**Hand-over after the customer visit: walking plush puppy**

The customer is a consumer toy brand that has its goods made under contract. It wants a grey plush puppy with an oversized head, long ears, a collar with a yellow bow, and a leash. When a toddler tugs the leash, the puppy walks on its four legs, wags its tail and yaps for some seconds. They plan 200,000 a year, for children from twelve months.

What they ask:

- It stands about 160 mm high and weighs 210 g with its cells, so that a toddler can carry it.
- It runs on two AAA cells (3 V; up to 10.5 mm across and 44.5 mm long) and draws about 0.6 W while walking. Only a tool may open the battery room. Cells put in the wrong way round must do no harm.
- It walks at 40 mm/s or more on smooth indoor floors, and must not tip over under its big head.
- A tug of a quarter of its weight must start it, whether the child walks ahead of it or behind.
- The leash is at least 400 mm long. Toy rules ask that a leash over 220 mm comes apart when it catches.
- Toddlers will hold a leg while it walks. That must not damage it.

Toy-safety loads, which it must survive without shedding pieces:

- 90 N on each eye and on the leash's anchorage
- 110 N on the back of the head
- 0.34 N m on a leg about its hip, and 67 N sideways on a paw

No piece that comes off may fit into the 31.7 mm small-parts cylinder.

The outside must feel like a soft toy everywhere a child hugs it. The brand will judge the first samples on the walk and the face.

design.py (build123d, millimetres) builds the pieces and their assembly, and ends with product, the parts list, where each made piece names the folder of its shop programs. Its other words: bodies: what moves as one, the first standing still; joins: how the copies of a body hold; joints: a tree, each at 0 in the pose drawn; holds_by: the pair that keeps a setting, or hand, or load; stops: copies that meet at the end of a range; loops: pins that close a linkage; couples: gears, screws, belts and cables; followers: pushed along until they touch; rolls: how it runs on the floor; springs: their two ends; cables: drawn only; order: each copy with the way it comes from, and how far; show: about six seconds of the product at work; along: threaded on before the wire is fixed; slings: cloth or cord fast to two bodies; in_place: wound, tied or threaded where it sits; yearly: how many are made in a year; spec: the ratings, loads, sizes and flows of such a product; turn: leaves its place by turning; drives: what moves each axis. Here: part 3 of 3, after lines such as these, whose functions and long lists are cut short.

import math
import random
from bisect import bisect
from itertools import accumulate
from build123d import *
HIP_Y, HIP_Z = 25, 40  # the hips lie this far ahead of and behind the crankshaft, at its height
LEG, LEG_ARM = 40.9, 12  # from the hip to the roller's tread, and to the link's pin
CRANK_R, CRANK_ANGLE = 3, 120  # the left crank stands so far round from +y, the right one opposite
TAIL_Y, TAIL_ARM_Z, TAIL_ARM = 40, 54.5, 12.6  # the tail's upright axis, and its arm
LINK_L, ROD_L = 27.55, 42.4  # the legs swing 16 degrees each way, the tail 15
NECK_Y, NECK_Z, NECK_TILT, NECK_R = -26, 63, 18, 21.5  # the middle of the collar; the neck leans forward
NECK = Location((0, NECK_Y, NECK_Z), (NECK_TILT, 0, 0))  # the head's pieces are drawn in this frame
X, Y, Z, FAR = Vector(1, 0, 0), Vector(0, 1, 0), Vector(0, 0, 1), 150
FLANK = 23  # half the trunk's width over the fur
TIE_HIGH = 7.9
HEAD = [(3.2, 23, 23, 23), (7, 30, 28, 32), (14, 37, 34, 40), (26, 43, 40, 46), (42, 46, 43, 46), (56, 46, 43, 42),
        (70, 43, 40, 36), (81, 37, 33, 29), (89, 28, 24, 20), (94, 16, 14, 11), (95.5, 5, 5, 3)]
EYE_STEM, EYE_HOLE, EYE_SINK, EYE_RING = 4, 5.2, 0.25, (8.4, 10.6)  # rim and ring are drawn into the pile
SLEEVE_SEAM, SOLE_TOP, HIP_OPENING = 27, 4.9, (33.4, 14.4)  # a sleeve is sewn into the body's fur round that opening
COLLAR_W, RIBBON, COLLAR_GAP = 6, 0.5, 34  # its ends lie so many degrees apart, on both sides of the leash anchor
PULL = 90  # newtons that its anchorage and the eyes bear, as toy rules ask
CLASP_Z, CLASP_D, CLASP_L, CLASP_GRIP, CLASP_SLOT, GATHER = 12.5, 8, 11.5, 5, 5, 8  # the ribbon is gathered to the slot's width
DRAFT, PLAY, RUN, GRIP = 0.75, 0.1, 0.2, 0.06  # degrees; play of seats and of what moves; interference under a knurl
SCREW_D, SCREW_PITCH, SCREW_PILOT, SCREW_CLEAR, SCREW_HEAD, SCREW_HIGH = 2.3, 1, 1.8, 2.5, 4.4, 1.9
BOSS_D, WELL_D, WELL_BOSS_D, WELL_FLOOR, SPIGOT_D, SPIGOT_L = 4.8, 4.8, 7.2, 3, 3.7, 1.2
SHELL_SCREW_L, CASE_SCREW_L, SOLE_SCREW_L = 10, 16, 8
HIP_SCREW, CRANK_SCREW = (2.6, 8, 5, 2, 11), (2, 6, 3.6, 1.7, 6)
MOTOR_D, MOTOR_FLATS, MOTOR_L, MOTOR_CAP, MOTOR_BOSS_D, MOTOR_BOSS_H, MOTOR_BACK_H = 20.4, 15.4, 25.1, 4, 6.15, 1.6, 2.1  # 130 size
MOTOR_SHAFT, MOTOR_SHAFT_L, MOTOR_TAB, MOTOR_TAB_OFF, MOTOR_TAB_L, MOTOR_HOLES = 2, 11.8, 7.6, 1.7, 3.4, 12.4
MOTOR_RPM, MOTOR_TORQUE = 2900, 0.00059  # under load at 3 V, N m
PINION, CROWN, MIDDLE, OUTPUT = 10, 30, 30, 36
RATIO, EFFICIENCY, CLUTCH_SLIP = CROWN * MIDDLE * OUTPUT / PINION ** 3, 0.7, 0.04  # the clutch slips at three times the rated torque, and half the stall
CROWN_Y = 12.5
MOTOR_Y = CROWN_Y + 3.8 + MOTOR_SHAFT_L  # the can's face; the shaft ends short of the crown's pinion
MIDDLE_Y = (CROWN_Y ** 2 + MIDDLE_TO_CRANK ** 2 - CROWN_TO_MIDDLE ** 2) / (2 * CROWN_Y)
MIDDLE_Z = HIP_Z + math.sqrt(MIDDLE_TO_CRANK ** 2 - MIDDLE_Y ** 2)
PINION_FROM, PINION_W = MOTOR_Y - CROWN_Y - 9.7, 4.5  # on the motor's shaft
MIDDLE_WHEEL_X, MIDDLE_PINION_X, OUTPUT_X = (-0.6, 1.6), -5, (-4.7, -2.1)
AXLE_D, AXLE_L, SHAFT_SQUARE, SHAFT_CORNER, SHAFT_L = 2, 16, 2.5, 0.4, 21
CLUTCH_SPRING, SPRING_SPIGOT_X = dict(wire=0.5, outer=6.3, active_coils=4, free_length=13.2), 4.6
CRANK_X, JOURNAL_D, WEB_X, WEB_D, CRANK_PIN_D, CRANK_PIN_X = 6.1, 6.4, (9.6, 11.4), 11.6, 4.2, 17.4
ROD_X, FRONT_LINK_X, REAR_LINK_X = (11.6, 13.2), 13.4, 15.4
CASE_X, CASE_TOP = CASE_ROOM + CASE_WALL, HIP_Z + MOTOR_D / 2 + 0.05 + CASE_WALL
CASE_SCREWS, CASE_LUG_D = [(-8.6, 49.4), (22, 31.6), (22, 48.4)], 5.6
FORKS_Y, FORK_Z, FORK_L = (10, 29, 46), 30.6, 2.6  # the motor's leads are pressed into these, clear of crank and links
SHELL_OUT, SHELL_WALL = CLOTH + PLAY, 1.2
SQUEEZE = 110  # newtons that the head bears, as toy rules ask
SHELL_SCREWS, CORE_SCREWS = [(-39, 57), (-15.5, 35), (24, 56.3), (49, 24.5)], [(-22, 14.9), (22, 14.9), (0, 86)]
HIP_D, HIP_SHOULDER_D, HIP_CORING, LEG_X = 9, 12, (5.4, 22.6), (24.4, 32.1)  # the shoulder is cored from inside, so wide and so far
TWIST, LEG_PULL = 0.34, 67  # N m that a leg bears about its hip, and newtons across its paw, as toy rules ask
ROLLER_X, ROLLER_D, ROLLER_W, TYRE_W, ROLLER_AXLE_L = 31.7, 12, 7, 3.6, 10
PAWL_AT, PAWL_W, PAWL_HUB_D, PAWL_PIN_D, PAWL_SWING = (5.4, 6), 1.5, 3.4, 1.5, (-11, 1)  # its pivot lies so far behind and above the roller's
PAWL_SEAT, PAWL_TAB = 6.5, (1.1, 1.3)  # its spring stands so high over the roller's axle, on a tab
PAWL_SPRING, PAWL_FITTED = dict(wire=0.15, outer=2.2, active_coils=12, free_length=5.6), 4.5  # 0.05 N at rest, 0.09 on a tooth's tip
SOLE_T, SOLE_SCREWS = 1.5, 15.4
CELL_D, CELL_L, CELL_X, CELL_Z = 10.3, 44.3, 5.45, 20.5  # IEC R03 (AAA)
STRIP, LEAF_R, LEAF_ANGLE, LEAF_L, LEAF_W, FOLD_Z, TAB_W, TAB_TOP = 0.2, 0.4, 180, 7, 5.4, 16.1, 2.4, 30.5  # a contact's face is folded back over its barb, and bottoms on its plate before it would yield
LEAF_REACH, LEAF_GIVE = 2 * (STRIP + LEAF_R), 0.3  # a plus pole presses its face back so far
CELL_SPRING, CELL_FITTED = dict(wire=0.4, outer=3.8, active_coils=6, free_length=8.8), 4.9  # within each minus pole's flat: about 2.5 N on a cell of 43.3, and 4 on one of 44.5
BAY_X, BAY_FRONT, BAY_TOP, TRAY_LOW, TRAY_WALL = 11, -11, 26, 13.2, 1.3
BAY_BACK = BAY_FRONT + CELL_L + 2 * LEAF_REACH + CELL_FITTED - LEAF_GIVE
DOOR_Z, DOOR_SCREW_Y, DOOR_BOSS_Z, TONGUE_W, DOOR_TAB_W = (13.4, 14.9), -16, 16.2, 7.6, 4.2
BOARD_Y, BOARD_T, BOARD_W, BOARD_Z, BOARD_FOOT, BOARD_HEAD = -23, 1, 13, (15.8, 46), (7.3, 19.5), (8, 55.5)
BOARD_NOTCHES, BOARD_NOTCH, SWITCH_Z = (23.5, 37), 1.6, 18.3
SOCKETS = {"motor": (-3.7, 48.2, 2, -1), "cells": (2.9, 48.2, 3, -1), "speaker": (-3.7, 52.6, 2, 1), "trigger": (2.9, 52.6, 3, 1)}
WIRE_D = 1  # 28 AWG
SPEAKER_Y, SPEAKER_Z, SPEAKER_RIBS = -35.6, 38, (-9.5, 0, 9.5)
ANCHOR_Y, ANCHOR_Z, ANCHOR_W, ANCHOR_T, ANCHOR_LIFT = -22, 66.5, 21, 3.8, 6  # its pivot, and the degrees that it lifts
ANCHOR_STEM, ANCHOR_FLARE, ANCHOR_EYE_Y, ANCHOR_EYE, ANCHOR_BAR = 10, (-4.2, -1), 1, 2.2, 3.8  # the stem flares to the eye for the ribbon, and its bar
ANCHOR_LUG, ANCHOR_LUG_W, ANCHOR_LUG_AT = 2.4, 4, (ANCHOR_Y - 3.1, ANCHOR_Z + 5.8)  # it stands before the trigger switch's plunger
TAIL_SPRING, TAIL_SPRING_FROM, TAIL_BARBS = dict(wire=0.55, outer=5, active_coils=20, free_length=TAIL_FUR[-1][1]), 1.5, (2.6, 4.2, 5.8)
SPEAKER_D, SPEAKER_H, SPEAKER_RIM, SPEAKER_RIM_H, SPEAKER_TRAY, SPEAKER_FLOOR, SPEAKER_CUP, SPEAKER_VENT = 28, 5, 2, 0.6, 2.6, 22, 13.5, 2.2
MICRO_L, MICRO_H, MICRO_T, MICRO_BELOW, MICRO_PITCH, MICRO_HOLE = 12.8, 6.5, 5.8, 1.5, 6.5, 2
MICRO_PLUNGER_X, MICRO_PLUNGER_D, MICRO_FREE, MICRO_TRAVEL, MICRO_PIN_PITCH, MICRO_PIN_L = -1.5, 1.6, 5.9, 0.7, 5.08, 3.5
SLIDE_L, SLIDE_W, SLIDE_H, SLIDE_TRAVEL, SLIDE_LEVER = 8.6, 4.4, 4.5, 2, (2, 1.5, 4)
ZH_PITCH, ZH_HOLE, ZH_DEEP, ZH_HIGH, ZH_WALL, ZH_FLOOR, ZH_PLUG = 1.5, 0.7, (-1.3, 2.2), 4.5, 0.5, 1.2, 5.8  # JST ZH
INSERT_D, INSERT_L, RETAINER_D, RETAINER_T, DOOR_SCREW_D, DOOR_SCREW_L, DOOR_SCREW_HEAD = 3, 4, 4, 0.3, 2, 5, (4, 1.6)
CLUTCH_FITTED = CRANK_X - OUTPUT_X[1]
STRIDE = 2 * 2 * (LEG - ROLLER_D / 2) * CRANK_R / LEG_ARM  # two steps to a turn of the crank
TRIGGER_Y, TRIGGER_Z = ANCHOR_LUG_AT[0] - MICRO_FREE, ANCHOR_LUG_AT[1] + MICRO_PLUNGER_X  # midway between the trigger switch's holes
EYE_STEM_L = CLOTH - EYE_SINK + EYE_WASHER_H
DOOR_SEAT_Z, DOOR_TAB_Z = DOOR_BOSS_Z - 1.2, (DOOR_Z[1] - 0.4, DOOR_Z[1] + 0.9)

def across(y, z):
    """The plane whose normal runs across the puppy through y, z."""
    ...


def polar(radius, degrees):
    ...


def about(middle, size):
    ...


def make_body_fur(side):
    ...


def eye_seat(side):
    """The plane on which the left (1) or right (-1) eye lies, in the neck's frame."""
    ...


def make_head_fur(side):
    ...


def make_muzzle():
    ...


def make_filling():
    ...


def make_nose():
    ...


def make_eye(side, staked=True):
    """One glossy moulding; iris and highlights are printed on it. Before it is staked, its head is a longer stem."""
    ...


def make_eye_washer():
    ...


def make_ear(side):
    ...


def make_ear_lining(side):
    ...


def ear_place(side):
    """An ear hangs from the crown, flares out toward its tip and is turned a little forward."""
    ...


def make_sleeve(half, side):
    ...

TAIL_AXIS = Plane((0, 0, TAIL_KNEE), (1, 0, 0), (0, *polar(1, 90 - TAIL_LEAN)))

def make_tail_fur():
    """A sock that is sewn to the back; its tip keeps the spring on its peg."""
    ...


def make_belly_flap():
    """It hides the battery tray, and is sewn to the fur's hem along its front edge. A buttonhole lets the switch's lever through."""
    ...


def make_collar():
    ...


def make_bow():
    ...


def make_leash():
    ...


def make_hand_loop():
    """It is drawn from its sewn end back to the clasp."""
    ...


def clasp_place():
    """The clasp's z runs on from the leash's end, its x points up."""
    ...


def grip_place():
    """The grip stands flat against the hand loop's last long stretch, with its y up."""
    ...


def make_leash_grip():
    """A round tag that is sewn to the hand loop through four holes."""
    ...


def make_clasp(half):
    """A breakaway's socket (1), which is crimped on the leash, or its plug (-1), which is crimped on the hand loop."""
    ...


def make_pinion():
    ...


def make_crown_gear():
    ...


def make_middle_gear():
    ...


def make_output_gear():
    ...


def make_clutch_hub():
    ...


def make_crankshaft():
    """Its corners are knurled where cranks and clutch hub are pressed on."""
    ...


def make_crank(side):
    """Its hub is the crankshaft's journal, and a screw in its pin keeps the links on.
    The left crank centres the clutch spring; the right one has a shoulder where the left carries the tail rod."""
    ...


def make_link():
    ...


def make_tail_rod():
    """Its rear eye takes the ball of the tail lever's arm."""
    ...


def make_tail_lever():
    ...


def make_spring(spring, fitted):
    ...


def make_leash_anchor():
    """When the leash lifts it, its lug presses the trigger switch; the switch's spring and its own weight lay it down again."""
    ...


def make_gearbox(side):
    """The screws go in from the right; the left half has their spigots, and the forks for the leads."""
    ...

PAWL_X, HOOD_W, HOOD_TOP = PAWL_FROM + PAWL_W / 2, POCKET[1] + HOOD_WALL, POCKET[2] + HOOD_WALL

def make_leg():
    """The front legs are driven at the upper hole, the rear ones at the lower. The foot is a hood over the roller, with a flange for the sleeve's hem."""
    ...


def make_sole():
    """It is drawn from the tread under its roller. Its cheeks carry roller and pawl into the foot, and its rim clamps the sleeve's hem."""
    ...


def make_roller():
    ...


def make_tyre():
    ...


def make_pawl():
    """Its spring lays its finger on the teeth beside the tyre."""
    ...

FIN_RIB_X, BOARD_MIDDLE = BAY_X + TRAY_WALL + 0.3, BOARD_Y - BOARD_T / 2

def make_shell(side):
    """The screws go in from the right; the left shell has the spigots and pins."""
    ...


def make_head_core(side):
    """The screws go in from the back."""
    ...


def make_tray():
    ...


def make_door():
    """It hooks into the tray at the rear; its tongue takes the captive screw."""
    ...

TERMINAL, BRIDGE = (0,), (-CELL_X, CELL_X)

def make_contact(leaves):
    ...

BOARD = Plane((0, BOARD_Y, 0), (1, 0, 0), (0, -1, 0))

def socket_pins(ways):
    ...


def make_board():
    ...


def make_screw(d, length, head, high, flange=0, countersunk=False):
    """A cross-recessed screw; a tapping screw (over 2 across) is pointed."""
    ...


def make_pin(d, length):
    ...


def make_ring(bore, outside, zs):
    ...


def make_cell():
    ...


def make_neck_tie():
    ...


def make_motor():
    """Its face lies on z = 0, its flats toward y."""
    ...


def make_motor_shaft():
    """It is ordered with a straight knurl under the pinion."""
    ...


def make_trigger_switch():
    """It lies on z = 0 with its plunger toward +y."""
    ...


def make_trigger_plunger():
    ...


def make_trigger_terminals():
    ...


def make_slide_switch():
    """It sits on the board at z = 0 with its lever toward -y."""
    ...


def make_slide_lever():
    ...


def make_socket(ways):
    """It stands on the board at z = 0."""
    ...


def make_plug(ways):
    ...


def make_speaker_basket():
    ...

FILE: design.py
def make_speaker_cone():
    a, g, c = SPEAKER_D / 2 - SPEAKER_RIM, -SPEAKER_RIM_H, SPEAKER_CUP * 0.36
    roll, low = 0.07 * SPEAKER_D, -SPEAKER_TRAY + 0.6
    with BuildPart() as cone:
        with BuildSketch(Plane.XZ):  # rim, roll, cone and dome: one curve drawn twice, 0.25 mm apart
            with BuildLine():
                for up in (0, 0.25):
                    Line((a - 0.02, g + up), (a - 0.8, g + up))
                    ThreePointArc((a - 0.8, g + up), (a - 0.8 - roll / 2, g + up + 0.1 * roll), (a - 0.8 - roll, g + up))
                    Line((a - 0.8 - roll, g + up), (c, low + up))
                    ThreePointArc((c, low + up), (c / 2, low + up + 0.19 * c), (0, low + up + 0.25 * c))
                Line((a - 0.02, g), (a - 0.02, g + 0.25))
                Line((0, low + 0.25 * c), (0, low + 0.25 * c + 0.25))
            make_face()
        revolve(axis=Axis.Z)
    return cone.part


def make_speaker_gasket():
    with BuildPart() as gasket:
        Cylinder(SPEAKER_D / 2, SPEAKER_RIM_H, align=(Align.CENTER, Align.CENTER, Align.MAX))
        Cylinder(SPEAKER_D / 2 - SPEAKER_RIM, SPEAKER_RIM_H, align=(Align.CENTER, Align.CENTER, Align.MAX), mode=Mode.SUBTRACT)
    return gasket.part


def make_speaker_terminals():
    wide = (SPEAKER_FLOOR - SPEAKER_CUP) / 2 - 0.6
    with BuildPart() as terminals:
        with Locations((0, -(SPEAKER_FLOOR + SPEAKER_CUP) / 4, -SPEAKER_TRAY - 0.5)):
            Box(SPEAKER_CUP * 0.38, wide, 0.6, align=(Align.CENTER, Align.CENTER, Align.MAX))
        with Locations((-SPEAKER_CUP * 0.1, -(SPEAKER_FLOOR + SPEAKER_CUP) / 4, -SPEAKER_TRAY - 1.1), (SPEAKER_CUP * 0.1, -(SPEAKER_FLOOR + SPEAKER_CUP) / 4, -SPEAKER_TRAY - 1.1)):
            Cylinder(min(wide, SPEAKER_CUP * 0.2) * 0.4, 0.2, align=(Align.CENTER, Align.CENTER, Align.MAX))  # solder
    return terminals.part


# ---------------------------------------------------------------- the pose
SIDES = {"left": 1, "right": -1}
LEGS = {f"{end} {hand}": (y, side) for end, y in (("front", -HIP_Y), ("rear", HIP_Y)) for hand, side in SIDES.items()}


def facing(at, z, x=None):
    return Plane(at, x_dir=x, z_dir=z).location


def crank_pin(side):
    return Vector(0, 0, HIP_Z) + Vector(0, *polar(side * CRANK_R, CRANK_ANGLE))


def leg_frame(y, side):
    """A leg about its hip, swung as far as its link sets it."""
    way = crank_pin(side) - Vector(0, y, HIP_Z)
    corner = math.acos((LEG_ARM ** 2 + way.length ** 2 - LINK_L ** 2) / (2 * LEG_ARM * way.length))
    return Location((0, y, HIP_Z), (math.degrees(math.atan2(way.Z, way.Y) + corner) - math.copysign(90, -y), 0, 0))


def leg_place(y, side):
    return leg_frame(y, side) * Rotation(0, 0, 90 - 90 * side)


def leg_pin(y, side):
    return (leg_frame(y, side) * Pos(0, 0, math.copysign(LEG_ARM, -y))).position


def link_place(y, side):
    return facing(crank_pin(side) + X * side * (FRONT_LINK_X if y < 0 else REAR_LINK_X), X * side, leg_pin(y, side) - crank_pin(side))


def in_paw(y, side, at=(0, 0), off=0):
    """The middle of a paw's roller, or a place so far behind and above it, and off to its left."""
    return leg_frame(y, side) * across(at[0], at[1] + ROLLER_D / 2 - LEG).offset(side * ROLLER_X + off).location


def on_tread(y, side):
    """Under a paw's roller; all four soles lie the same way round."""
    return leg_frame(y, side) * Pos(side * ROLLER_X, 0, -LEG)


def pawl_spring(y, side, up=0):
    return on_tread(y, side) * Pos(PAWL_X, 0, ROLLER_D / 2 + PAWL_SEAT + up)


def cell_spring(side, along=0):
    """The left cell has its minus pole at the rear, the right one at the front."""
    return facing((side * CELL_X, (BAY_BACK if side > 0 else BAY_FRONT) - side * (LEAF_REACH + along), CELL_Z), Y * -side)


def socket_place(x, z, ways, face):
    return facing((x, BOARD_MIDDLE - face * BOARD_T / 2, z), Y * -face, X * -face)


def meshed(angle, teeth, at, other_teeth, other_at):
    """How far a gear stands turned that meshes with one at the given angle."""
    line = math.degrees(math.atan2(other_at[1] - at[1], other_at[0] - at[0]))
    return line + 180 + 180 / other_teeth - (angle - line) * teeth / other_teeth


CRANK_AT, MIDDLE_AT, CROWN_AT = (0, HIP_Z), (MIDDLE_Y, MIDDLE_Z), (CROWN_Y, HIP_Z)
MIDDLE_ANGLE = meshed(CRANK_ANGLE, OUTPUT, CRANK_AT, PINION, MIDDLE_AT)
CROWN_ANGLE = meshed(MIDDLE_ANGLE, MIDDLE, MIDDLE_AT, PINION, CROWN_AT)
CRANK = across(*CRANK_AT).location * Rotation(0, 0, CRANK_ANGLE)
MOTOR = facing((0, MOTOR_Y, HIP_Z), -Y, Z)
ROD_EYE = Vector(0, crank_pin(1).Y + math.sqrt(ROD_L ** 2 - (TAIL_ARM_Z - crank_pin(1).Z) ** 2), TAIL_ARM_Z)
TAIL = Location((0, TAIL_Y, 0), (0, 0, math.degrees(math.asin((ROD_EYE.Y - TAIL_Y) / TAIL_ARM))))
TAIL_ROOT = TAIL * TAIL_AXIS.offset(TAIL_SPRING_FROM).location
SPEAKER = facing((0, SPEAKER_Y, SPEAKER_Z), -Y, X)
TRIGGER = facing((-MICRO_T / 2, TRIGGER_Y, TRIGGER_Z), X, -Z)
SWITCH = BOARD.location * Pos(0, SWITCH_Z, BOARD_T)

if __name__ == "__main__":
    tapping = lambda length: make_screw(SCREW_D, length, SCREW_HEAD, SCREW_HIGH)
    short_screw, long_screw, sole_screw = tapping(SHELL_SCREW_L), tapping(CASE_SCREW_L), make_screw(SCREW_D, SOLE_SCREW_L, SCREW_HEAD, 0, countersunk=True)
    hip_screw, crank_screw = make_screw(*HIP_SCREW), make_screw(*CRANK_SCREW)
    axle, roller_axle, pawl_pin = make_pin(AXLE_D, AXLE_L), make_pin(AXLE_D, ROLLER_AXLE_L), make_pin(PAWL_PIN_D, ROLLER_AXLE_L)
    small_spring, contact_spring = make_spring(PAWL_SPRING, PAWL_FITTED), make_spring(CELL_SPRING, CELL_FITTED)
    sockets, plugs = ({ways: make(ways) for ways in (2, 3)} for make in (make_socket, make_plug))
    link, leg, sole, roller, tyre, pawl = make_link(), make_leg(), make_sole(), make_roller(), make_tyre(), make_pawl()
    cell, terminal, washer = make_cell(), make_contact(TERMINAL), make_eye_washer()
    sleeves = {(half, side): make_sleeve(half, side) for half in (1, -1) for side in (1, -1)}
    legs = LEGS.values()
    assembly = Compound(children=[
        make_shell(1),  # Left shell-1
        make_shell(-1),  # Right shell-1
        *[facing((-WELL_FLOOR, *at), -X) * short_screw for at in SHELL_SCREWS],  # Shell screw
        make_gearbox(1),  # Left gearbox-1
        make_gearbox(-1),  # Right gearbox-1
        *[facing((-CASE_X, *at), -X) * long_screw for at in CASE_SCREWS],  # Gearbox screw
        MOTOR * make_motor(),  # Motor-1
        MOTOR * make_motor_shaft(),  # Motor shaft-1
        MOTOR * Pos(0, 0, PINION_FROM) * Rotation(0, 0, 180 / PINION - 90 + CROWN_ANGLE * CROWN / PINION) * make_pinion(),  # Pinion-1
        *[across(*at).offset(-AXLE_L / 2).location * axle for at in (CROWN_AT, MIDDLE_AT)],  # Axle
        across(*CROWN_AT).location * Rotation(0, 0, CROWN_ANGLE) * make_crown_gear(),  # Crown gear-1
        across(*MIDDLE_AT).location * Rotation(0, 0, MIDDLE_ANGLE) * make_middle_gear(),  # Middle gear-1
        CRANK * make_output_gear(),  # Output gear-1
        CRANK * make_clutch_hub(),  # Clutch hub-1
        CRANK * Pos(0, 0, OUTPUT_X[1]) * make_spring(CLUTCH_SPRING, CLUTCH_FITTED),  # Clutch spring-1
        CRANK * make_crankshaft(),  # Crankshaft-1
        CRANK * make_crank(1),  # Left crank-1
        CRANK * Rotation(0, 180, 0) * make_crank(-1),  # Right crank-1
        *[link_place(*at) * link for at in legs],  # Link
        *[facing(crank_pin(side) + X * side * CRANK_PIN_X, X * side) * crank_screw for side in (1, -1)],  # Crank screw
        *[leg_place(*at) * leg for at in legs],  # Leg
        *[facing((side * (LEG_X[1] + RUN), y, HIP_Z), X * side) * hip_screw for y, side in legs],  # Hip screw
        *[on_tread(*at) * sole for at in legs],  # Sole
        *[on_tread(*at) * facing((x, 0, SOLE_TOP - SOLE_T), -Z) * sole_screw for at in legs for x in about(0, SOLE_SCREWS)],  # Sole screw
        *[in_paw(*at) * roller for at in legs],  # Roller
        *[in_paw(*at) * tyre for at in legs],  # Tyre
        *[in_paw(*at, off=-ROLLER_AXLE_L / 2) * roller_axle for at in legs],  # Roller axle
        *[in_paw(*at, PAWL_AT) * pawl for at in legs],  # Pawl
        *[in_paw(*at, PAWL_AT, -ROLLER_AXLE_L / 2) * pawl_pin for at in legs],  # Pawl pin
        *[pawl_spring(*at) * small_spring for at in legs],  # Pawl spring
        facing(crank_pin(1) + X * ROD_X[0], X, ROD_EYE - crank_pin(1)) * make_tail_rod(),  # Tail rod-1
        TAIL * make_tail_lever(),  # Tail lever-1
        TAIL_ROOT * make_spring(TAIL_SPRING, TAIL_SPRING["free_length"]),  # Tail spring-1
        TAIL * make_tail_fur(),  # Tail fur-1
        make_tray(),  # Battery tray-1
        make_door(),  # Battery door-1
        facing((0, DOOR_SCREW_Y, DOOR_BOSS_Z + RETAINER_T + PLAY), -Z) * make_ring(DOOR_SCREW_D, INSERT_D, (-INSERT_L, 0)),  # Door insert-1
        facing((0, DOOR_SCREW_Y, DOOR_SEAT_Z), -Z) * make_screw(DOOR_SCREW_D, DOOR_SCREW_L, *DOOR_SCREW_HEAD),  # Door screw-1
        Pos(0, DOOR_SCREW_Y, DOOR_BOSS_Z) * make_ring(DOOR_SCREW_D, RETAINER_D, (0, RETAINER_T)),  # Retaining washer-1
        *[facing((side * CELL_X, BAY_FRONT, FOLD_Z), Y, -Z) * terminal for side in (1, -1)],  # Terminal contact
        facing((0, BAY_BACK, FOLD_Z), -Y, -Z) * make_contact(BRIDGE),  # Bridge contact-1
        *[cell_spring(side) * contact_spring for side in (1, -1)],  # Cell spring
        *[cell_spring(side, CELL_FITTED) * cell for side in (1, -1)],  # Cell
        BOARD.location * make_board(),  # Board-1
        *[socket_place(*at) * sockets[2] for at in SOCKETS.values() if at[2] == 2],  # Two-way socket
        *[socket_place(*at) * sockets[3] for at in SOCKETS.values() if at[2] == 3],  # Three-way socket
        *[socket_place(*at) * plugs[2] for at in SOCKETS.values() if at[2] == 2],  # Two-way plug
        *[socket_place(*at) * plugs[3] for at in SOCKETS.values() if at[2] == 3],  # Three-way plug
        SWITCH * make_slide_switch(),  # Slide switch-1
        SWITCH * make_slide_lever(),  # Slide switch lever-1
        SPEAKER * make_speaker_basket(),  # Speaker basket-1
        SPEAKER * make_speaker_cone(),  # Speaker cone-1
        SPEAKER * make_speaker_gasket(),  # Speaker gasket-1
        SPEAKER * make_speaker_terminals(),  # Speaker terminals-1
        TRIGGER * make_trigger_switch(),  # Trigger switch-1
        TRIGGER * make_trigger_plunger(),  # Trigger plunger-1
        TRIGGER * make_trigger_terminals(),  # Trigger terminals-1
        make_leash_anchor(),  # Leash anchor-1
        NECK * make_head_core(1),  # Front head core-1
        NECK * make_head_core(-1),  # Back head core-1
        *[NECK * facing((x, WELL_FLOOR, high), Y) * short_screw for x, high in CORE_SCREWS],  # Head screw
        make_body_fur(1),  # Left body fur-1
        make_body_fur(-1),  # Right body fur-1
        make_belly_flap(),  # Belly flap-1
        NECK * Pos(0, 0, TIE_HIGH) * make_neck_tie(),  # Neck tie-1
        *[leg_frame(y, 1) * sleeves[1, 1] for y in (-HIP_Y, HIP_Y)],  # Left outer sleeve
        *[leg_frame(y, 1) * sleeves[-1, 1] for y in (-HIP_Y, HIP_Y)],  # Left inner sleeve
        *[leg_frame(y, -1) * sleeves[1, -1] for y in (-HIP_Y, HIP_Y)],  # Right outer sleeve
        *[leg_frame(y, -1) * sleeves[-1, -1] for y in (-HIP_Y, HIP_Y)],  # Right inner sleeve
        NECK * make_head_fur(1),  # Face fur-1
        NECK * make_head_fur(-1),  # Back head fur-1
        NECK * make_muzzle(),  # Muzzle-1
        NECK * make_filling(),  # Filling-1
        NECK * make_nose(),  # Nose-1
        NECK * eye_seat(1).offset(-EYE_SINK).location * make_eye(1),  # Left eye-1
        NECK * eye_seat(-1).offset(-EYE_SINK).location * make_eye(-1),  # Right eye-1
        *[NECK * eye_seat(side).offset(-EYE_SINK - EYE_STEM_L).location * washer for side in (1, -1)],  # Eye washer
        ear_place(1) * make_ear(1),  # Left ear-1
        ear_place(-1) * make_ear(-1),  # Right ear-1
        ear_place(1) * make_ear_lining(1),  # Left ear lining-1
        ear_place(-1) * make_ear_lining(-1),  # Right ear lining-1
        NECK * Rotation(0, 0, 90 + COLLAR_GAP / 2) * make_collar(),  # Collar-1
        NECK * Plane.XZ.offset(NECK_R + RIBBON).location * make_bow(),  # Bow-1
        make_leash(),  # Leash-1
        make_hand_loop(),  # Hand loop-1
        grip_place() * make_leash_grip(),  # Leash grip-1
        clasp_place() * make_clasp(1),  # Clasp socket-1
        clasp_place() * make_clasp(-1),  # Clasp plug-1
    ])


# ---------------------------------------------------------------- the product
def made(material, finish, *names, **words):
    return {name: {"folder": name.lower().replace(" ", "_"), "material": material, "finish": finish, **words} for name in names}


def unit(name, *parts):
    return {part: {"bought": name, "material": material, "finish": finish, "grams": grams} for part, material, finish, grams in parts}


def tapping_screw(name, d, length, start=0):
    thread = {"male": True, "d": d, "pitch": -round(SCREW_PITCH * d / SCREW_D, 1), "from": [0, 0, -start], "to": [0, 0, -length]}
    return {"bought": f"{name} tapping screw {d} x {length}", "material": "steel", "finish": "zinc steel", "threads": [thread]}


def copies(name, count):
    return [f"{name}-{k + 1}" for k in range(count)]


def one(*names):
    return [f"{name}-1" for name in names]


def hinge(name, on, at, axis=X, **words):
    return {"name": name, "type": "hinge", "on": on, "moves": name, "at": at, "axis": axis, **words}


def put(names, way, travel):
    return {"put": names if isinstance(names, list) else [names], "from": way, "travel": travel}


def group(name, first, *steps):
    return {"group": name, "steps": [{"put": first if isinstance(first, list) else [first]}, *steps]}


def wire(colour, *points):
    """A 28 AWG lead inside the trunk."""
    points = [Vector(p) for p in points]
    ways = [(points[min(k + 1, len(points) - 1)] - points[max(k - 1, 0)]).normalized() for k in range(len(points))]
    return {"d": WIRE_D, "finish": f"{colour} plastic", "through": [["trunk", p, way] for p, way in zip(points, ways)]}


def plugged(name, pin):
    """A lead's last three points, which turn into the first (0) or last (-1) way of its plug."""
    place, x = socket_place(*SOCKETS[name]), socket_pins(SOCKETS[name][2])[pin]
    below = -1 if name == "trigger" else 1
    return [(place * Pos(x, below * off, ZH_PLUG + out)).position for off, out in ((3, 3), (0.9, 2.1), (0, 0))]


def forks(k):
    """A motor lead's points in the gearbox's forks, as the first or second from the wall."""
    return [(CASE_X + PLAY + (k + 0.5) * (WIRE_D + PLAY), y, FORK_Z) for y in (*FORKS_Y[::-1], 0)]


def connector(name, half):
    """The socket or plug of a pair of leads."""
    *_, ways, face = SOCKETS[name]
    return f"{'Two' if ways == 2 else 'Three'}-way {half}-{1 + (face > 0)}"

def plug_in(name):
    """A plug comes from the open side, and is pushed into its socket."""
    return {"put": [connector(name, "plug")], "path": [Y * -SOCKETS[name][-1] * (ZH_HIGH - ZH_FLOOR + 0.3), X * -2 * FLANK]}


def axis_of(place):
    return Plane(place).z_dir


def sleeve_copy(half, y, side):
    return f"{'Left' if side > 0 else 'Right'} {half} sleeve-{1 + (y > 0)}"


def sole_screws(k):
    return [f"Sole screw-{2 * k - 1}", f"Sole screw-{2 * k}"]


def skin_steps(name, y, side):
    """A sleeve is machine sewn, and then sewn into the body's fur."""
    return [group(f"{name} sleeve", sleeve_copy("inner", y, side), put(sleeve_copy("outer", y, side), X * side, 10)), put(f"@{name} sleeve", X * side, 25)]


def paw_steps(k, name, y, side):
    """Roller, pawl and spring are put into the sole, which then goes up into the foot and clamps the whole hem of the sleeve."""
    up = axis_of(leg_frame(y, side))
    return [group(f"{name} roller", f"Roller-{k}", {"put": [f"Tyre-{k}"], "in_place": "poured"}),  # it is injected round the roller
            group(f"{name} sole", f"Sole-{k}", put(f"@{name} roller", up, 15), put(f"Roller axle-{k}", X, 18), put(f"Pawl-{k}", up, 10), put(f"Pawl pin-{k}", X, 12),
                  put(f"Pawl spring-{k}", up, 5)),
            put(f"@{name} sole", -up, 20), put(sole_screws(k), -up, 14)]


GREY, PINK = "#c4c4c2 fabric", "#f4b0c0"
BODY_FUR = {1: "Left body fur-1", -1: "Right body fur-1"}
CONTACTS = [*copies("Terminal contact", 2), "Bridge contact-1"]
NUMBERED = [(k + 1, name, *at) for k, (name, at) in enumerate(LEGS.items())]
AHEAD, TAIL_BALL = -Plane(NECK).y_dir, (TAIL * Pos(TAIL_ARM, 0, TAIL_ARM_Z)).position
MOTOR_END, SPEAKER_TAGS = MOTOR_Y + MOTOR_L + MOTOR_TAB_L / 2, (SPEAKER_Y + SPEAKER_TRAY + 1.3, SPEAKER_Z - (SPEAKER_FLOOR + SPEAKER_CUP) / 4)
TRIGGER_TAGS, LOOKS = TRIGGER_Y - MICRO_BELOW - MICRO_PIN_L, {hand: axis_of(NECK * eye_seat(side).location) for hand, side in SIDES.items()}

product = {
    "name": "Walking plush puppy",
    "yearly": 200000,
    "pieces": {
        **made("PC/ABS", "#e8e4da plastic", "Left shell", "Right shell"),
        **made("ABS", f"{PINK} plastic", "Leash grip"),
        **made("ABS", "#e8e4da plastic", "Front head core", "Back head core", "Left gearbox", "Right gearbox", "Leg"),
        **made("ABS", "#c4c4c2 plastic", "Battery tray", "Battery door", "Sole"),
        **made("ABS", "black plastic", "Left eye", "Right eye", set=True),
        **made("acetal (POM)", "white plastic", "Pinion", "Middle gear", "Clutch hub", "Left crank", "Right crank", "Pawl", "Tail lever", "Leash anchor"),
        **made("PA6", "#f0ead0 plastic", "Crown gear", "Output gear", "Link", "Tail rod", "Roller", "Eye washer"),
        **made("TPE", "#77777a rubber", "Tyre"),
        **made("cold-heading steel C10C", "steel", "Crankshaft"),
        **made("spring steel", "steel", "Clutch spring", "Pawl spring", "Tail spring"),
        **made("spring steel", "nickel", "Cell spring"),
        **made("phosphor bronze", "nickel", "Terminal contact", "Bridge contact", flexible=True),
        **made("FR4", "green", "Board"),
        **made("fabric", GREY, "Left body fur", "Right body fur", "Belly flap", "Face fur", "Back head fur", "Tail fur", "Left outer sleeve", "Left inner sleeve", "Right outer sleeve", "Right inner sleeve"),
        **made("fabric", "#d2d2d0 fabric", "Left ear", "Right ear", "Left ear lining", "Right ear lining"),
        **made("fabric", "white fabric", "Muzzle"),
        **made("fabric", "black fabric", "Nose"),
        **made("fabric", f"{PINK} fabric", "Collar", "Leash", "Hand loop"),
        **made("felt", "#e0d040 fabric", "Bow"),
        **unit("brushed DC motor 130 size 3 V 0.53 A 3600 rpm, knurled shaft", ("Motor", "steel", "zinc steel", 23.7), ("Motor shaft", "steel", "steel", 0.3)),
        **unit("slide switch SPDT, 8.6 x 4.4, 2 mm travel, lever 4, right angle, 12 V 0.1 A", ("Slide switch", "steel", "zinc steel", 0.37), ("Slide switch lever", "acetal (POM)", "black plastic", 0.04)),
        **unit("subminiature microswitch 12.8 x 6.5 x 5.8, 1 A 125 V, PCB", ("Trigger switch", "PBT", "black plastic", 0.45), ("Trigger plunger", "PBT", "red plastic", 0.01),
               ("Trigger terminals", "brass", "silver-plated", 0.066)),
        **unit("speaker 28 x 5, 8 ohm 0.5 W", ("Speaker basket", "steel", "zinc steel", 5.2), ("Speaker cone", "PET", "black plastic", 0.16),
               ("Speaker gasket", "card", "black", 0.08), ("Speaker terminals", "FR4", "green", 0.03)),
        **unit("JST ZH header B2B-ZR, 2 ways, 1 A", ("Two-way socket", "PA6", "white plastic", 0.07)),
        **unit("JST ZH header B3B-ZR, 3 ways, 1 A", ("Three-way socket", "PA6", "white plastic", 0.1)),
        **unit("JST ZH plug ZHR-2, 2 ways, 1 A", ("Two-way plug", "PA6", "white plastic", 0.05)),
        **unit("JST ZH plug ZHR-3, 3 ways, 1 A", ("Three-way plug", "PA6", "white plastic", 0.07)),
        **unit("breakaway lanyard clasp", ("Clasp socket", "acetal (POM)", f"{PINK} plastic", 0.7), ("Clasp plug", "acetal (POM)", f"{PINK} plastic", 0.8)),
        **unit("polyester fibre filling", ("Filling", "fabric", "white fabric", 1.5)),
        **unit("nylon cable tie 2.5 x 160", ("Neck tie", "PA6", "white plastic", 0.4)),
        **unit("retaining washer M2", ("Retaining washer", "PA6", "white plastic", 0.01)),
        "Cell": {"bought": "CELL AAA", "grams": 11.5},
        "Axle": {"bought": f"ISO2338 {AXLE_D}x{AXLE_L}"},
        "Roller axle": {"bought": f"ISO2338 {AXLE_D}x{ROLLER_AXLE_L}"},
        "Pawl pin": {"bought": f"ISO2338 {PAWL_PIN_D}x{ROLLER_AXLE_L}"},
        "Shell screw": {"bought": f"TAPPING {SCREW_D}x{SHELL_SCREW_L}"},
        "Head screw": {"bought": f"TAPPING {SCREW_D}x{SHELL_SCREW_L}"},
        "Gearbox screw": {"bought": f"TAPPING {SCREW_D}x{CASE_SCREW_L}"},
        "Hip screw": tapping_screw("washer-head", *HIP_SCREW[:2]),
        "Crank screw": tapping_screw("washer-head", *CRANK_SCREW[:2]),
        "Sole screw": tapping_screw("countersunk", SCREW_D, SOLE_SCREW_L, (SCREW_HEAD - SCREW_D) / 2),
        "Door screw": {"bought": f"ISO7045 M{DOOR_SCREW_D}x{DOOR_SCREW_L}"},
        "Door insert": {"bought": f"INSERT M{DOOR_SCREW_D}x{INSERT_L}"},
    },
    "bodies": {
        "trunk": one("Left shell"),
        "crank": one("Crankshaft", "Left crank", "Right crank", "Clutch hub", "Output gear", "Clutch spring") + copies("Crank screw", 2),  # the output gear slips on the hub when a leg is held
        "middle gear": one("Middle gear"),
        "crown gear": one("Crown gear"),
        "rotor": one("Motor shaft", "Pinion"),
        **{f"{name} link": [f"Link-{k}"] for k, name, *_ in NUMBERED},
        **{f"{name} leg": [f"Leg-{k}", f"Sole-{k}", *sole_screws(k), f"Roller axle-{k}", f"Pawl pin-{k}", f"Pawl spring-{k}", sleeve_copy("inner", *at), sleeve_copy("outer", *at)]
           for k, name, *at in NUMBERED},
        **{f"{name} roller": [f"Roller-{k}", f"Tyre-{k}"] for k, name, *_ in NUMBERED},
        **{f"{name} pawl": [f"Pawl-{k}"] for k, name, *_ in NUMBERED},
        "tail rod": one("Tail rod"),
        "tail": one("Tail lever", "Tail spring", "Tail fur"),
        "leash anchor": one("Leash anchor", "Leash", "Clasp socket", "Clasp plug", "Hand loop", "Leash grip"),
        "trigger": one("Trigger plunger"),
        "power switch": one("Slide switch lever"),
    },
    "joins": [
        *[[*one(*pair), "press"] for pair in (("Pinion", "Motor shaft"), ("Left crank", "Crankshaft"), ("Right crank", "Crankshaft"), ("Clutch hub", "Crankshaft"), ("Tail spring", "Tail lever"))],
        [*one("Door insert", "Battery tray"), "press"],  # its knurl is melted in
        ["Left eye-1", "Eye washer-1", "stake"], ["Right eye-1", "Eye washer-2", "stake"],
        *[[contact, "Battery tray-1", "snap"] for contact in CONTACTS],
        *[[f"Tyre-{k}", f"Roller-{k}", "overmould"] for k, *_ in NUMBERED],
        *[[sleeve_copy("inner", *at), sleeve_copy("outer", *at), "sew"] for at in LEGS.values()],
        *[[sleeve_copy("inner", y, side), BODY_FUR[side], "sew"] for y, side in LEGS.values()],  # with slack for the leg's swing
        *[[fur, other, "sew"] for fur in BODY_FUR.values() for other in one("Face fur", "Back head fur")],  # the neck's seam shuts the skin, and the filling in it
        # Hot melt holds the hem round the battery tray, the face round the eyes, and the muzzle's hem all round its filling
        *[[*one(*pair), "glue"] for pair in (("Left body fur", "Left shell"), ("Right body fur", "Right shell"), ("Face fur", "Front head core"), ("Muzzle", "Front head core"))],
        *[[*one(*pair), "sew"] for pair in (("Left body fur", "Right body fur"), ("Face fur", "Back head fur"), ("Muzzle", "Face fur"), ("Nose", "Muzzle"),
                                            *((f"{hand} ear", other) for hand in ("Left", "Right") for other in ("Face fur", "Back head fur", f"{hand} ear lining")),
                                            ("Collar", "Left body fur"), ("Collar", "Right body fur"), ("Bow", "Collar"), ("Leash", "Leash anchor"),
                                            ("Tail fur", "Left body fur"), ("Tail fur", "Right body fur"),
                                            ("Belly flap", "Left body fur"), ("Belly flap", "Right body fur"), ("Leash grip", "Hand loop"))],
        [*one("Clasp plug", "Clasp socket"), "press"],  # it lets go when the leash catches
        *[["Neck tie-1", fur, "tie"] for fur in one("Left body fur", "Right body fur")],
        [*one("Slide switch", "Board"), "solder"],
        *[join for name in SOCKETS for join in ([connector(name, "socket"), "Board-1", "solder"], [connector(name, "plug"), connector(name, "socket"), "press"])],
        ["Cell spring-1", "Bridge contact-1", "solder"], ["Cell spring-2", "Terminal contact-2", "solder"],
        [*one("Tail fur", "Tail spring"), "glue"],  # a bead of hot melt, which also buries the wire's end
        [*one("Clasp socket", "Leash"), "crimp"], [*one("Clasp plug", "Hand loop"), "crimp"],
    ],
    "joints": [
        hinge("crank", "trunk", (0, *CRANK_AT)),
        hinge("middle gear", "trunk", (0, *MIDDLE_AT)),
        hinge("crown gear", "trunk", (0, *CROWN_AT)),
        hinge("rotor", "trunk", MOTOR.position, -Y),
        *[hinge(f"{name} link", "crank", link_place(*at).position) for name, at in LEGS.items()],
        *[hinge(f"{name} leg", "trunk", (side * sum(LEG_X) / 2, y, HIP_Z)) for name, (y, side) in LEGS.items()],
        *[hinge(f"{name} roller", f"{name} leg", in_paw(*at).position) for name, at in LEGS.items()],
        *[hinge(f"{name} pawl", f"{name} leg", in_paw(*at, PAWL_AT).position, range=PAWL_SWING) for name, at in LEGS.items()],
        hinge("tail rod", "crank", crank_pin(1) + X * TAIL_BALL.X),
        hinge("tail", "trunk", (0, TAIL_Y, TAIL_ARM_Z), Z),
        hinge("leash anchor", "trunk", (0, ANCHOR_Y, ANCHOR_Z), range=[0, ANCHOR_LIFT], holds_by="hand"),
        {"name": "trigger", "type": "slide", "on": "trunk", "moves": "trigger", "at": (0, *ANCHOR_LUG_AT), "axis": Y, "range": [-MICRO_TRAVEL, 0]},
        {"name": "power switch", "type": "slide", "on": "trunk", "moves": "power switch", "at": (SWITCH * Pos(0, -SLIDE_H / 2, SLIDE_W / 2)).position, "axis": X, "range": [0, SLIDE_TRAVEL],
         "holds_by": one("Slide switch lever", "Slide switch")},
    ],
    "stops": [{"joint": "leash anchor", "at": at, "between": one("Leash anchor", shell)} for at in (0, ANCHOR_LIFT) for shell in ("Left shell", "Right shell")],
    "loops": [*[{"between": [f"{name} link", f"{name} leg"], "at": leg_pin(y, side) + X * side * sum(LEG_X) / 2, "axis": X} for name, (y, side) in LEGS.items()],
              {"between": ["tail rod", "tail"], "type": "slot", "at": TAIL_BALL, "axis": Z, "along": X}],  # a ball that slides in a round eye
    "couples": [
        {"follows": "middle gear", "drive": "crank", "ratio": -OUTPUT / PINION, "between": one("Middle gear", "Output gear")},
        {"follows": "crown gear", "drive": "middle gear", "ratio": -MIDDLE / PINION, "between": one("Crown gear", "Middle gear")},
        {"follows": "rotor", "drive": "crown gear", "ratio": CROWN / PINION, "between": one("Pinion", "Crown gear")},
    ],
    "followers": [*[{"joint": f"{name} pawl", "between": [f"Pawl-{k}", f"Roller-{k}"], "toward": 1} for k, name, *_ in NUMBERED],
                  {"joint": "trigger", "between": one("Trigger plunger", "Leash anchor"), "toward": 1}],
    "slings": [["Tail fur-1", "trunk", "tail"], *[[sleeve_copy("inner", *at), "trunk", f"{name} leg"] for name, at in LEGS.items()]],
    "springs": [*[{"copy": f"Pawl spring-{k}", "from": [f"{name} leg", pawl_spring(*at, PAWL_FITTED).position], "to": [f"{name} pawl", pawl_spring(*at).position]} for k, name, *at in NUMBERED],
                *[{"copy": f"Cell spring-{k + 1}", "from": ["trunk", cell_spring(side).position], "to": ["trunk", cell_spring(side, CELL_FITTED).position]} for k, side in enumerate(SIDES.values())],
                {"copy": "Clutch spring-1", "from": ["crank", (OUTPUT_X[1], *CRANK_AT)], "to": ["crank", (CRANK_X, *CRANK_AT)]}],
    # The rollers aren't driven: each locks on its leg's backward swing and rolls on the forward one, so the puppy goes in steps
    "rolls": {"along": -Y, "wheels": [[f"{name} roller", f"Tyre-{k}"] for k, name, *_ in NUMBERED]},
    "drives": [{"joint": "crank", "by": one("Motor", "Motor shaft"), "rated": round(MOTOR_TORQUE * RATIO * EFFICIENCY, 3), "peak": CLUTCH_SLIP, "speed": round(6 * MOTOR_RPM / RATIO)}],
    # One rail: 3 V from two AAA cells, 0.2 A at work and 0.75 A at most, by the red and black leads and J1 to the resettable fuse F1 and the transistors Q3 and Q4.
    # The slide switch works only their gates; they cut everything, and block cells that lie the wrong way round.
    # Motor, 0.12 A (0.53 A stalled): transistor Q1 with flyback diode D1, by J2 and the orange and brown leads. Speaker, 0.22 A at most: transistor Q2, by J3 and the yellow leads.
    # Trigger switch: its make contact closes on a tug, and goes to an input of the controller U1 by the blue leads and J4. There is no brake, encoder or fan.
    # These leads are soldered to COM (the upper terminal, at the plunger's end) and NO (the middle one); NC stays free.
    # Each pair is soldered to its unit on the bench, and ends in a keyed plug (1 A) at the head of the board, level with the rim of the open shell.
    "cables": [
        *[wire(colour, (side * CELL_X, BAY_FRONT, TAB_TOP - 1), (side * CELL_X, -16, TAB_TOP - 1.2), (x, -20.8, 33), (x, -20.2, 39), *plugged("cells", pin))
          for colour, side, x, pin in (("red", 1, 4.8, -1), ("black", -1, 0.4, 0))],
        wire("orange", (-MOTOR_TAB_OFF, MOTOR_END, HIP_Z + MOTOR_TAB), (2.5, MOTOR_END + 0.4, 45), (7, MOTOR_END + 0.4, 40), (9.8, 53.5, 34), *forks(0), (9.9, -7.5, 34), (9, -11.9, 39), (4, -12.4, 41), (-0.8, -12.8, 42), *plugged("motor", -1)),
        wire("brown", (MOTOR_TAB_OFF, MOTOR_END, HIP_Z - MOTOR_TAB), (6, MOTOR_END + 0.4, 32), (10.2, 54, 30.8), *forks(1), (11, -7.5, 34), (9.8, -12.9, 39.4), (4, -13.4, 40), (-2.4, -13.6, 41.2), *plugged("motor", 0)),
        *[wire("yellow", (start, *SPEAKER_TAGS), (x + 2, -29.2, 32), (x, -28.8, 38), (x, -29.6, 45), *plugged("speaker", pin)) for start, x, pin in ((1.3, -2.9, 0), (-1.3, -4.5, -1))],
        wire("blue", (0.6, TRIGGER_TAGS + 1, TRIGGER_Z), (3.6, TRIGGER_TAGS + 0.8, TRIGGER_Z - 1.5), (4.4, TRIGGER_TAGS + 1.2, 63), *plugged("trigger", 0)),
        wire("blue", (-0.6, TRIGGER_TAGS + 1, TRIGGER_Z + MICRO_PIN_PITCH), (-2.4, TRIGGER_TAGS + 1, 72), (-2.2, TRIGGER_TAGS + 1, 65), (0.6, TRIGGER_TAGS + 2, 59), *plugged("trigger", -1)),
    ],
    "order": [
        group("motor", one("Motor", "Motor shaft"), put("Pinion-1", -Y, 10)),
        group("crankshaft", "Left crank-1", put("Crankshaft-1", -X, 10)),
        group("gearbox", "Left gearbox-1", put(copies("Axle", 2), -X, 20), put("Crown gear-1", -X, 20), put("@motor", -X, 20), put("Middle gear-1", -X, 20), put("@crankshaft", X, 25),
              put("Clutch spring-1", -X, 20), put("Output gear-1", -X, 20), put("Clutch hub-1", -X, 20), {"put": one("Tail lever"), "path": [X * -4, Z * 15]},
              put("Right gearbox-1", -X, 20), put(copies("Gearbox screw", 3), -X, 20),
              put("Right crank-1", -X, 10), put("Tail rod-1", X, 10), put("Link-1", X, 10), put("Link-3", X, 10), put("Crank screw-1", X, 10)),
        group("bridge", "Bridge contact-1", put("Cell spring-1", -Y, 8)), group("minus terminal", "Terminal contact-2", put("Cell spring-2", Y, 8)),
        group("tray", "Battery tray-1", put("Door insert-1", -Z, 10), *(put(contact, -Z, 20) for contact in ("Terminal contact-1", "@minus terminal", "@bridge"))),
        group("board", "Board-1", put(one("Slide switch", "Slide switch lever"), -Y, 10), *(put(connector(name, "socket"), Y * -at[-1], 5) for name, at in SOCKETS.items())),
        group("electrics", "@tray", put("@board", Z, 15), plug_in("cells")),
        {"put": one("Left shell")},
        put("@gearbox", -X, 60), put("@electrics", -X, 40), plug_in("motor"), put("Link-2", -X, 10), put("Link-4", -X, 10), put("Crank screw-2", -X, 10),
        put(one("Speaker basket", "Speaker cone", "Speaker gasket", "Speaker terminals"), -X, 30),
        put(one("Trigger switch", "Trigger plunger", "Trigger terminals"), -X, 15), plug_in("trigger"), plug_in("speaker"),
        put("Leash anchor-1", -X, 25), put("Right shell-1", -X, 40), put(copies("Shell screw", 4), -X, 30),
        *[step for k, _, _, side in NUMBERED for step in (put(f"Leg-{k}", X * side, 25), put(f"Hip screw-{k}", X * side, 12))],
        # The body's skin is machine sewn as a bag with four sleeves, and is pulled on from below. Only 60 mm of the back's seam are closed by hand.
        group("body skin", "Left body fur-1", put("Right body fur-1", -X, 10), *[step for _, *at in NUMBERED for step in skin_steps(*at)]),
        put("@body skin", -Z, 80), {"put": one("Neck tie"), "in_place": "tied"},
        *[step for at in NUMBERED for step in paw_steps(*at)],
        put("Tail spring-1", axis_of(TAIL_ROOT), 10), put("Tail fur-1", axis_of(TAIL_ROOT), 30),
        put("Front head core-1", AHEAD, 40), put("Back head core-1", -AHEAD, 45), put(copies("Head screw", 3), -AHEAD, 50),
        # So is the head's, with eyes, muzzle and ears on it. One seam stays open from the neck to under an ear, and is closed by hand with the neck's.
        group("muzzle", "Muzzle-1", put("Nose-1", AHEAD, 15), put("Filling-1", -AHEAD, 35)),
        *[group(f"{hand} ear", f"{hand.title()} ear-1", put(f"{hand.title()} ear lining-1", -axis_of(ear_place(side)), 30)) for hand, side in SIDES.items()],
        group("head skin", "Face fur-1", put("@muzzle", AHEAD, 30),
              *[step for k, (hand, look) in enumerate(LOOKS.items()) for step in (put(f"{hand.title()} eye-1", look, 12), put(f"Eye washer-{k + 1}", -look, 8))],
              put("Back head fur-1", -AHEAD, 10), *[put(f"@{hand} ear", axis_of(ear_place(side)), 40) for hand, side in SIDES.items()]),
        {"put": ["@head skin"], "path": [AHEAD * 30, axis_of(NECK) * 110]},
        {"put": one("Collar"), "in_place": "wound"}, put("Bow-1", AHEAD, 10),
        {"put": one("Leash"), "in_place": "threaded"},  # through the anchor's eye, and bar-tacked
        put(one("Clasp socket", "Clasp plug"), axis_of(clasp_place()), CLASP_GRIP + 1),
        group("hand loop", "Hand loop-1", put("Leash grip-1", axis_of(grip_place()), 10)), put("@hand loop", axis_of(clasp_place()), CLASP_GRIP + 1),
        put("Cell-1", -Z, 20), put("Cell-2", -Z, 20),
        put("Retaining washer-1", -Z, 8),  # it is pushed on the screw behind the door beforehand, and the three go in as one
        {"put": one("Battery door"), "turn": {"at": (0, BAY_BACK, DOOR_TAB_Z[0]), "axis": X, "angle": 8}, "path": [(0, -2, 0), (0, 0, -10)]},
        put("Door screw-1", -Z, 10),
        put("Belly flap-1", -Z, 10),  # its front edge is sewn to the fur's hem; hook tape holds the rear one
    ],
    "show": [{"move": {"power switch": SLIDE_TRAVEL}, "seconds": 0.5}, {"move": {"leash anchor": ANCHOR_LIFT}, "seconds": 0.4}, {"move": {"leash anchor": 0}, "seconds": 0.3},
             {"move": {"crank": 2520, "roll": 7 * STRIDE}, "seconds": 4.7, "steady": True}],
    "spec": {"size": [None, None, 160], "grams": 210, "volts": 3, "watts": 0.6,
             "loads": [{"on": "Leg-1", "newtons": LEG_PULL, "way": X, "at": in_paw(-HIP_Y, 1).position},
                       *[{"on": "Leash anchor-1", "newtons": PULL, "way": way, "at": (0, ANCHOR_EYE_Y + ANCHOR_EYE + ANCHOR_BAR / 2, ANCHOR_Z)} for way in (Y, Z)],
                       {"joint": "front left leg", "newton_metres": TWIST},
                       {"on": "Left eye-1", "newtons": PULL, "way": LOOKS["left"], "at": (NECK * eye_seat(1).location).position},
                       {"on": "Back head core-1", "newtons": SQUEEZE, "way": AHEAD, "at": (NECK * Pos(0, HEAD[5][2] - SHELL_OUT, HEAD[5][0])).position}]},
}
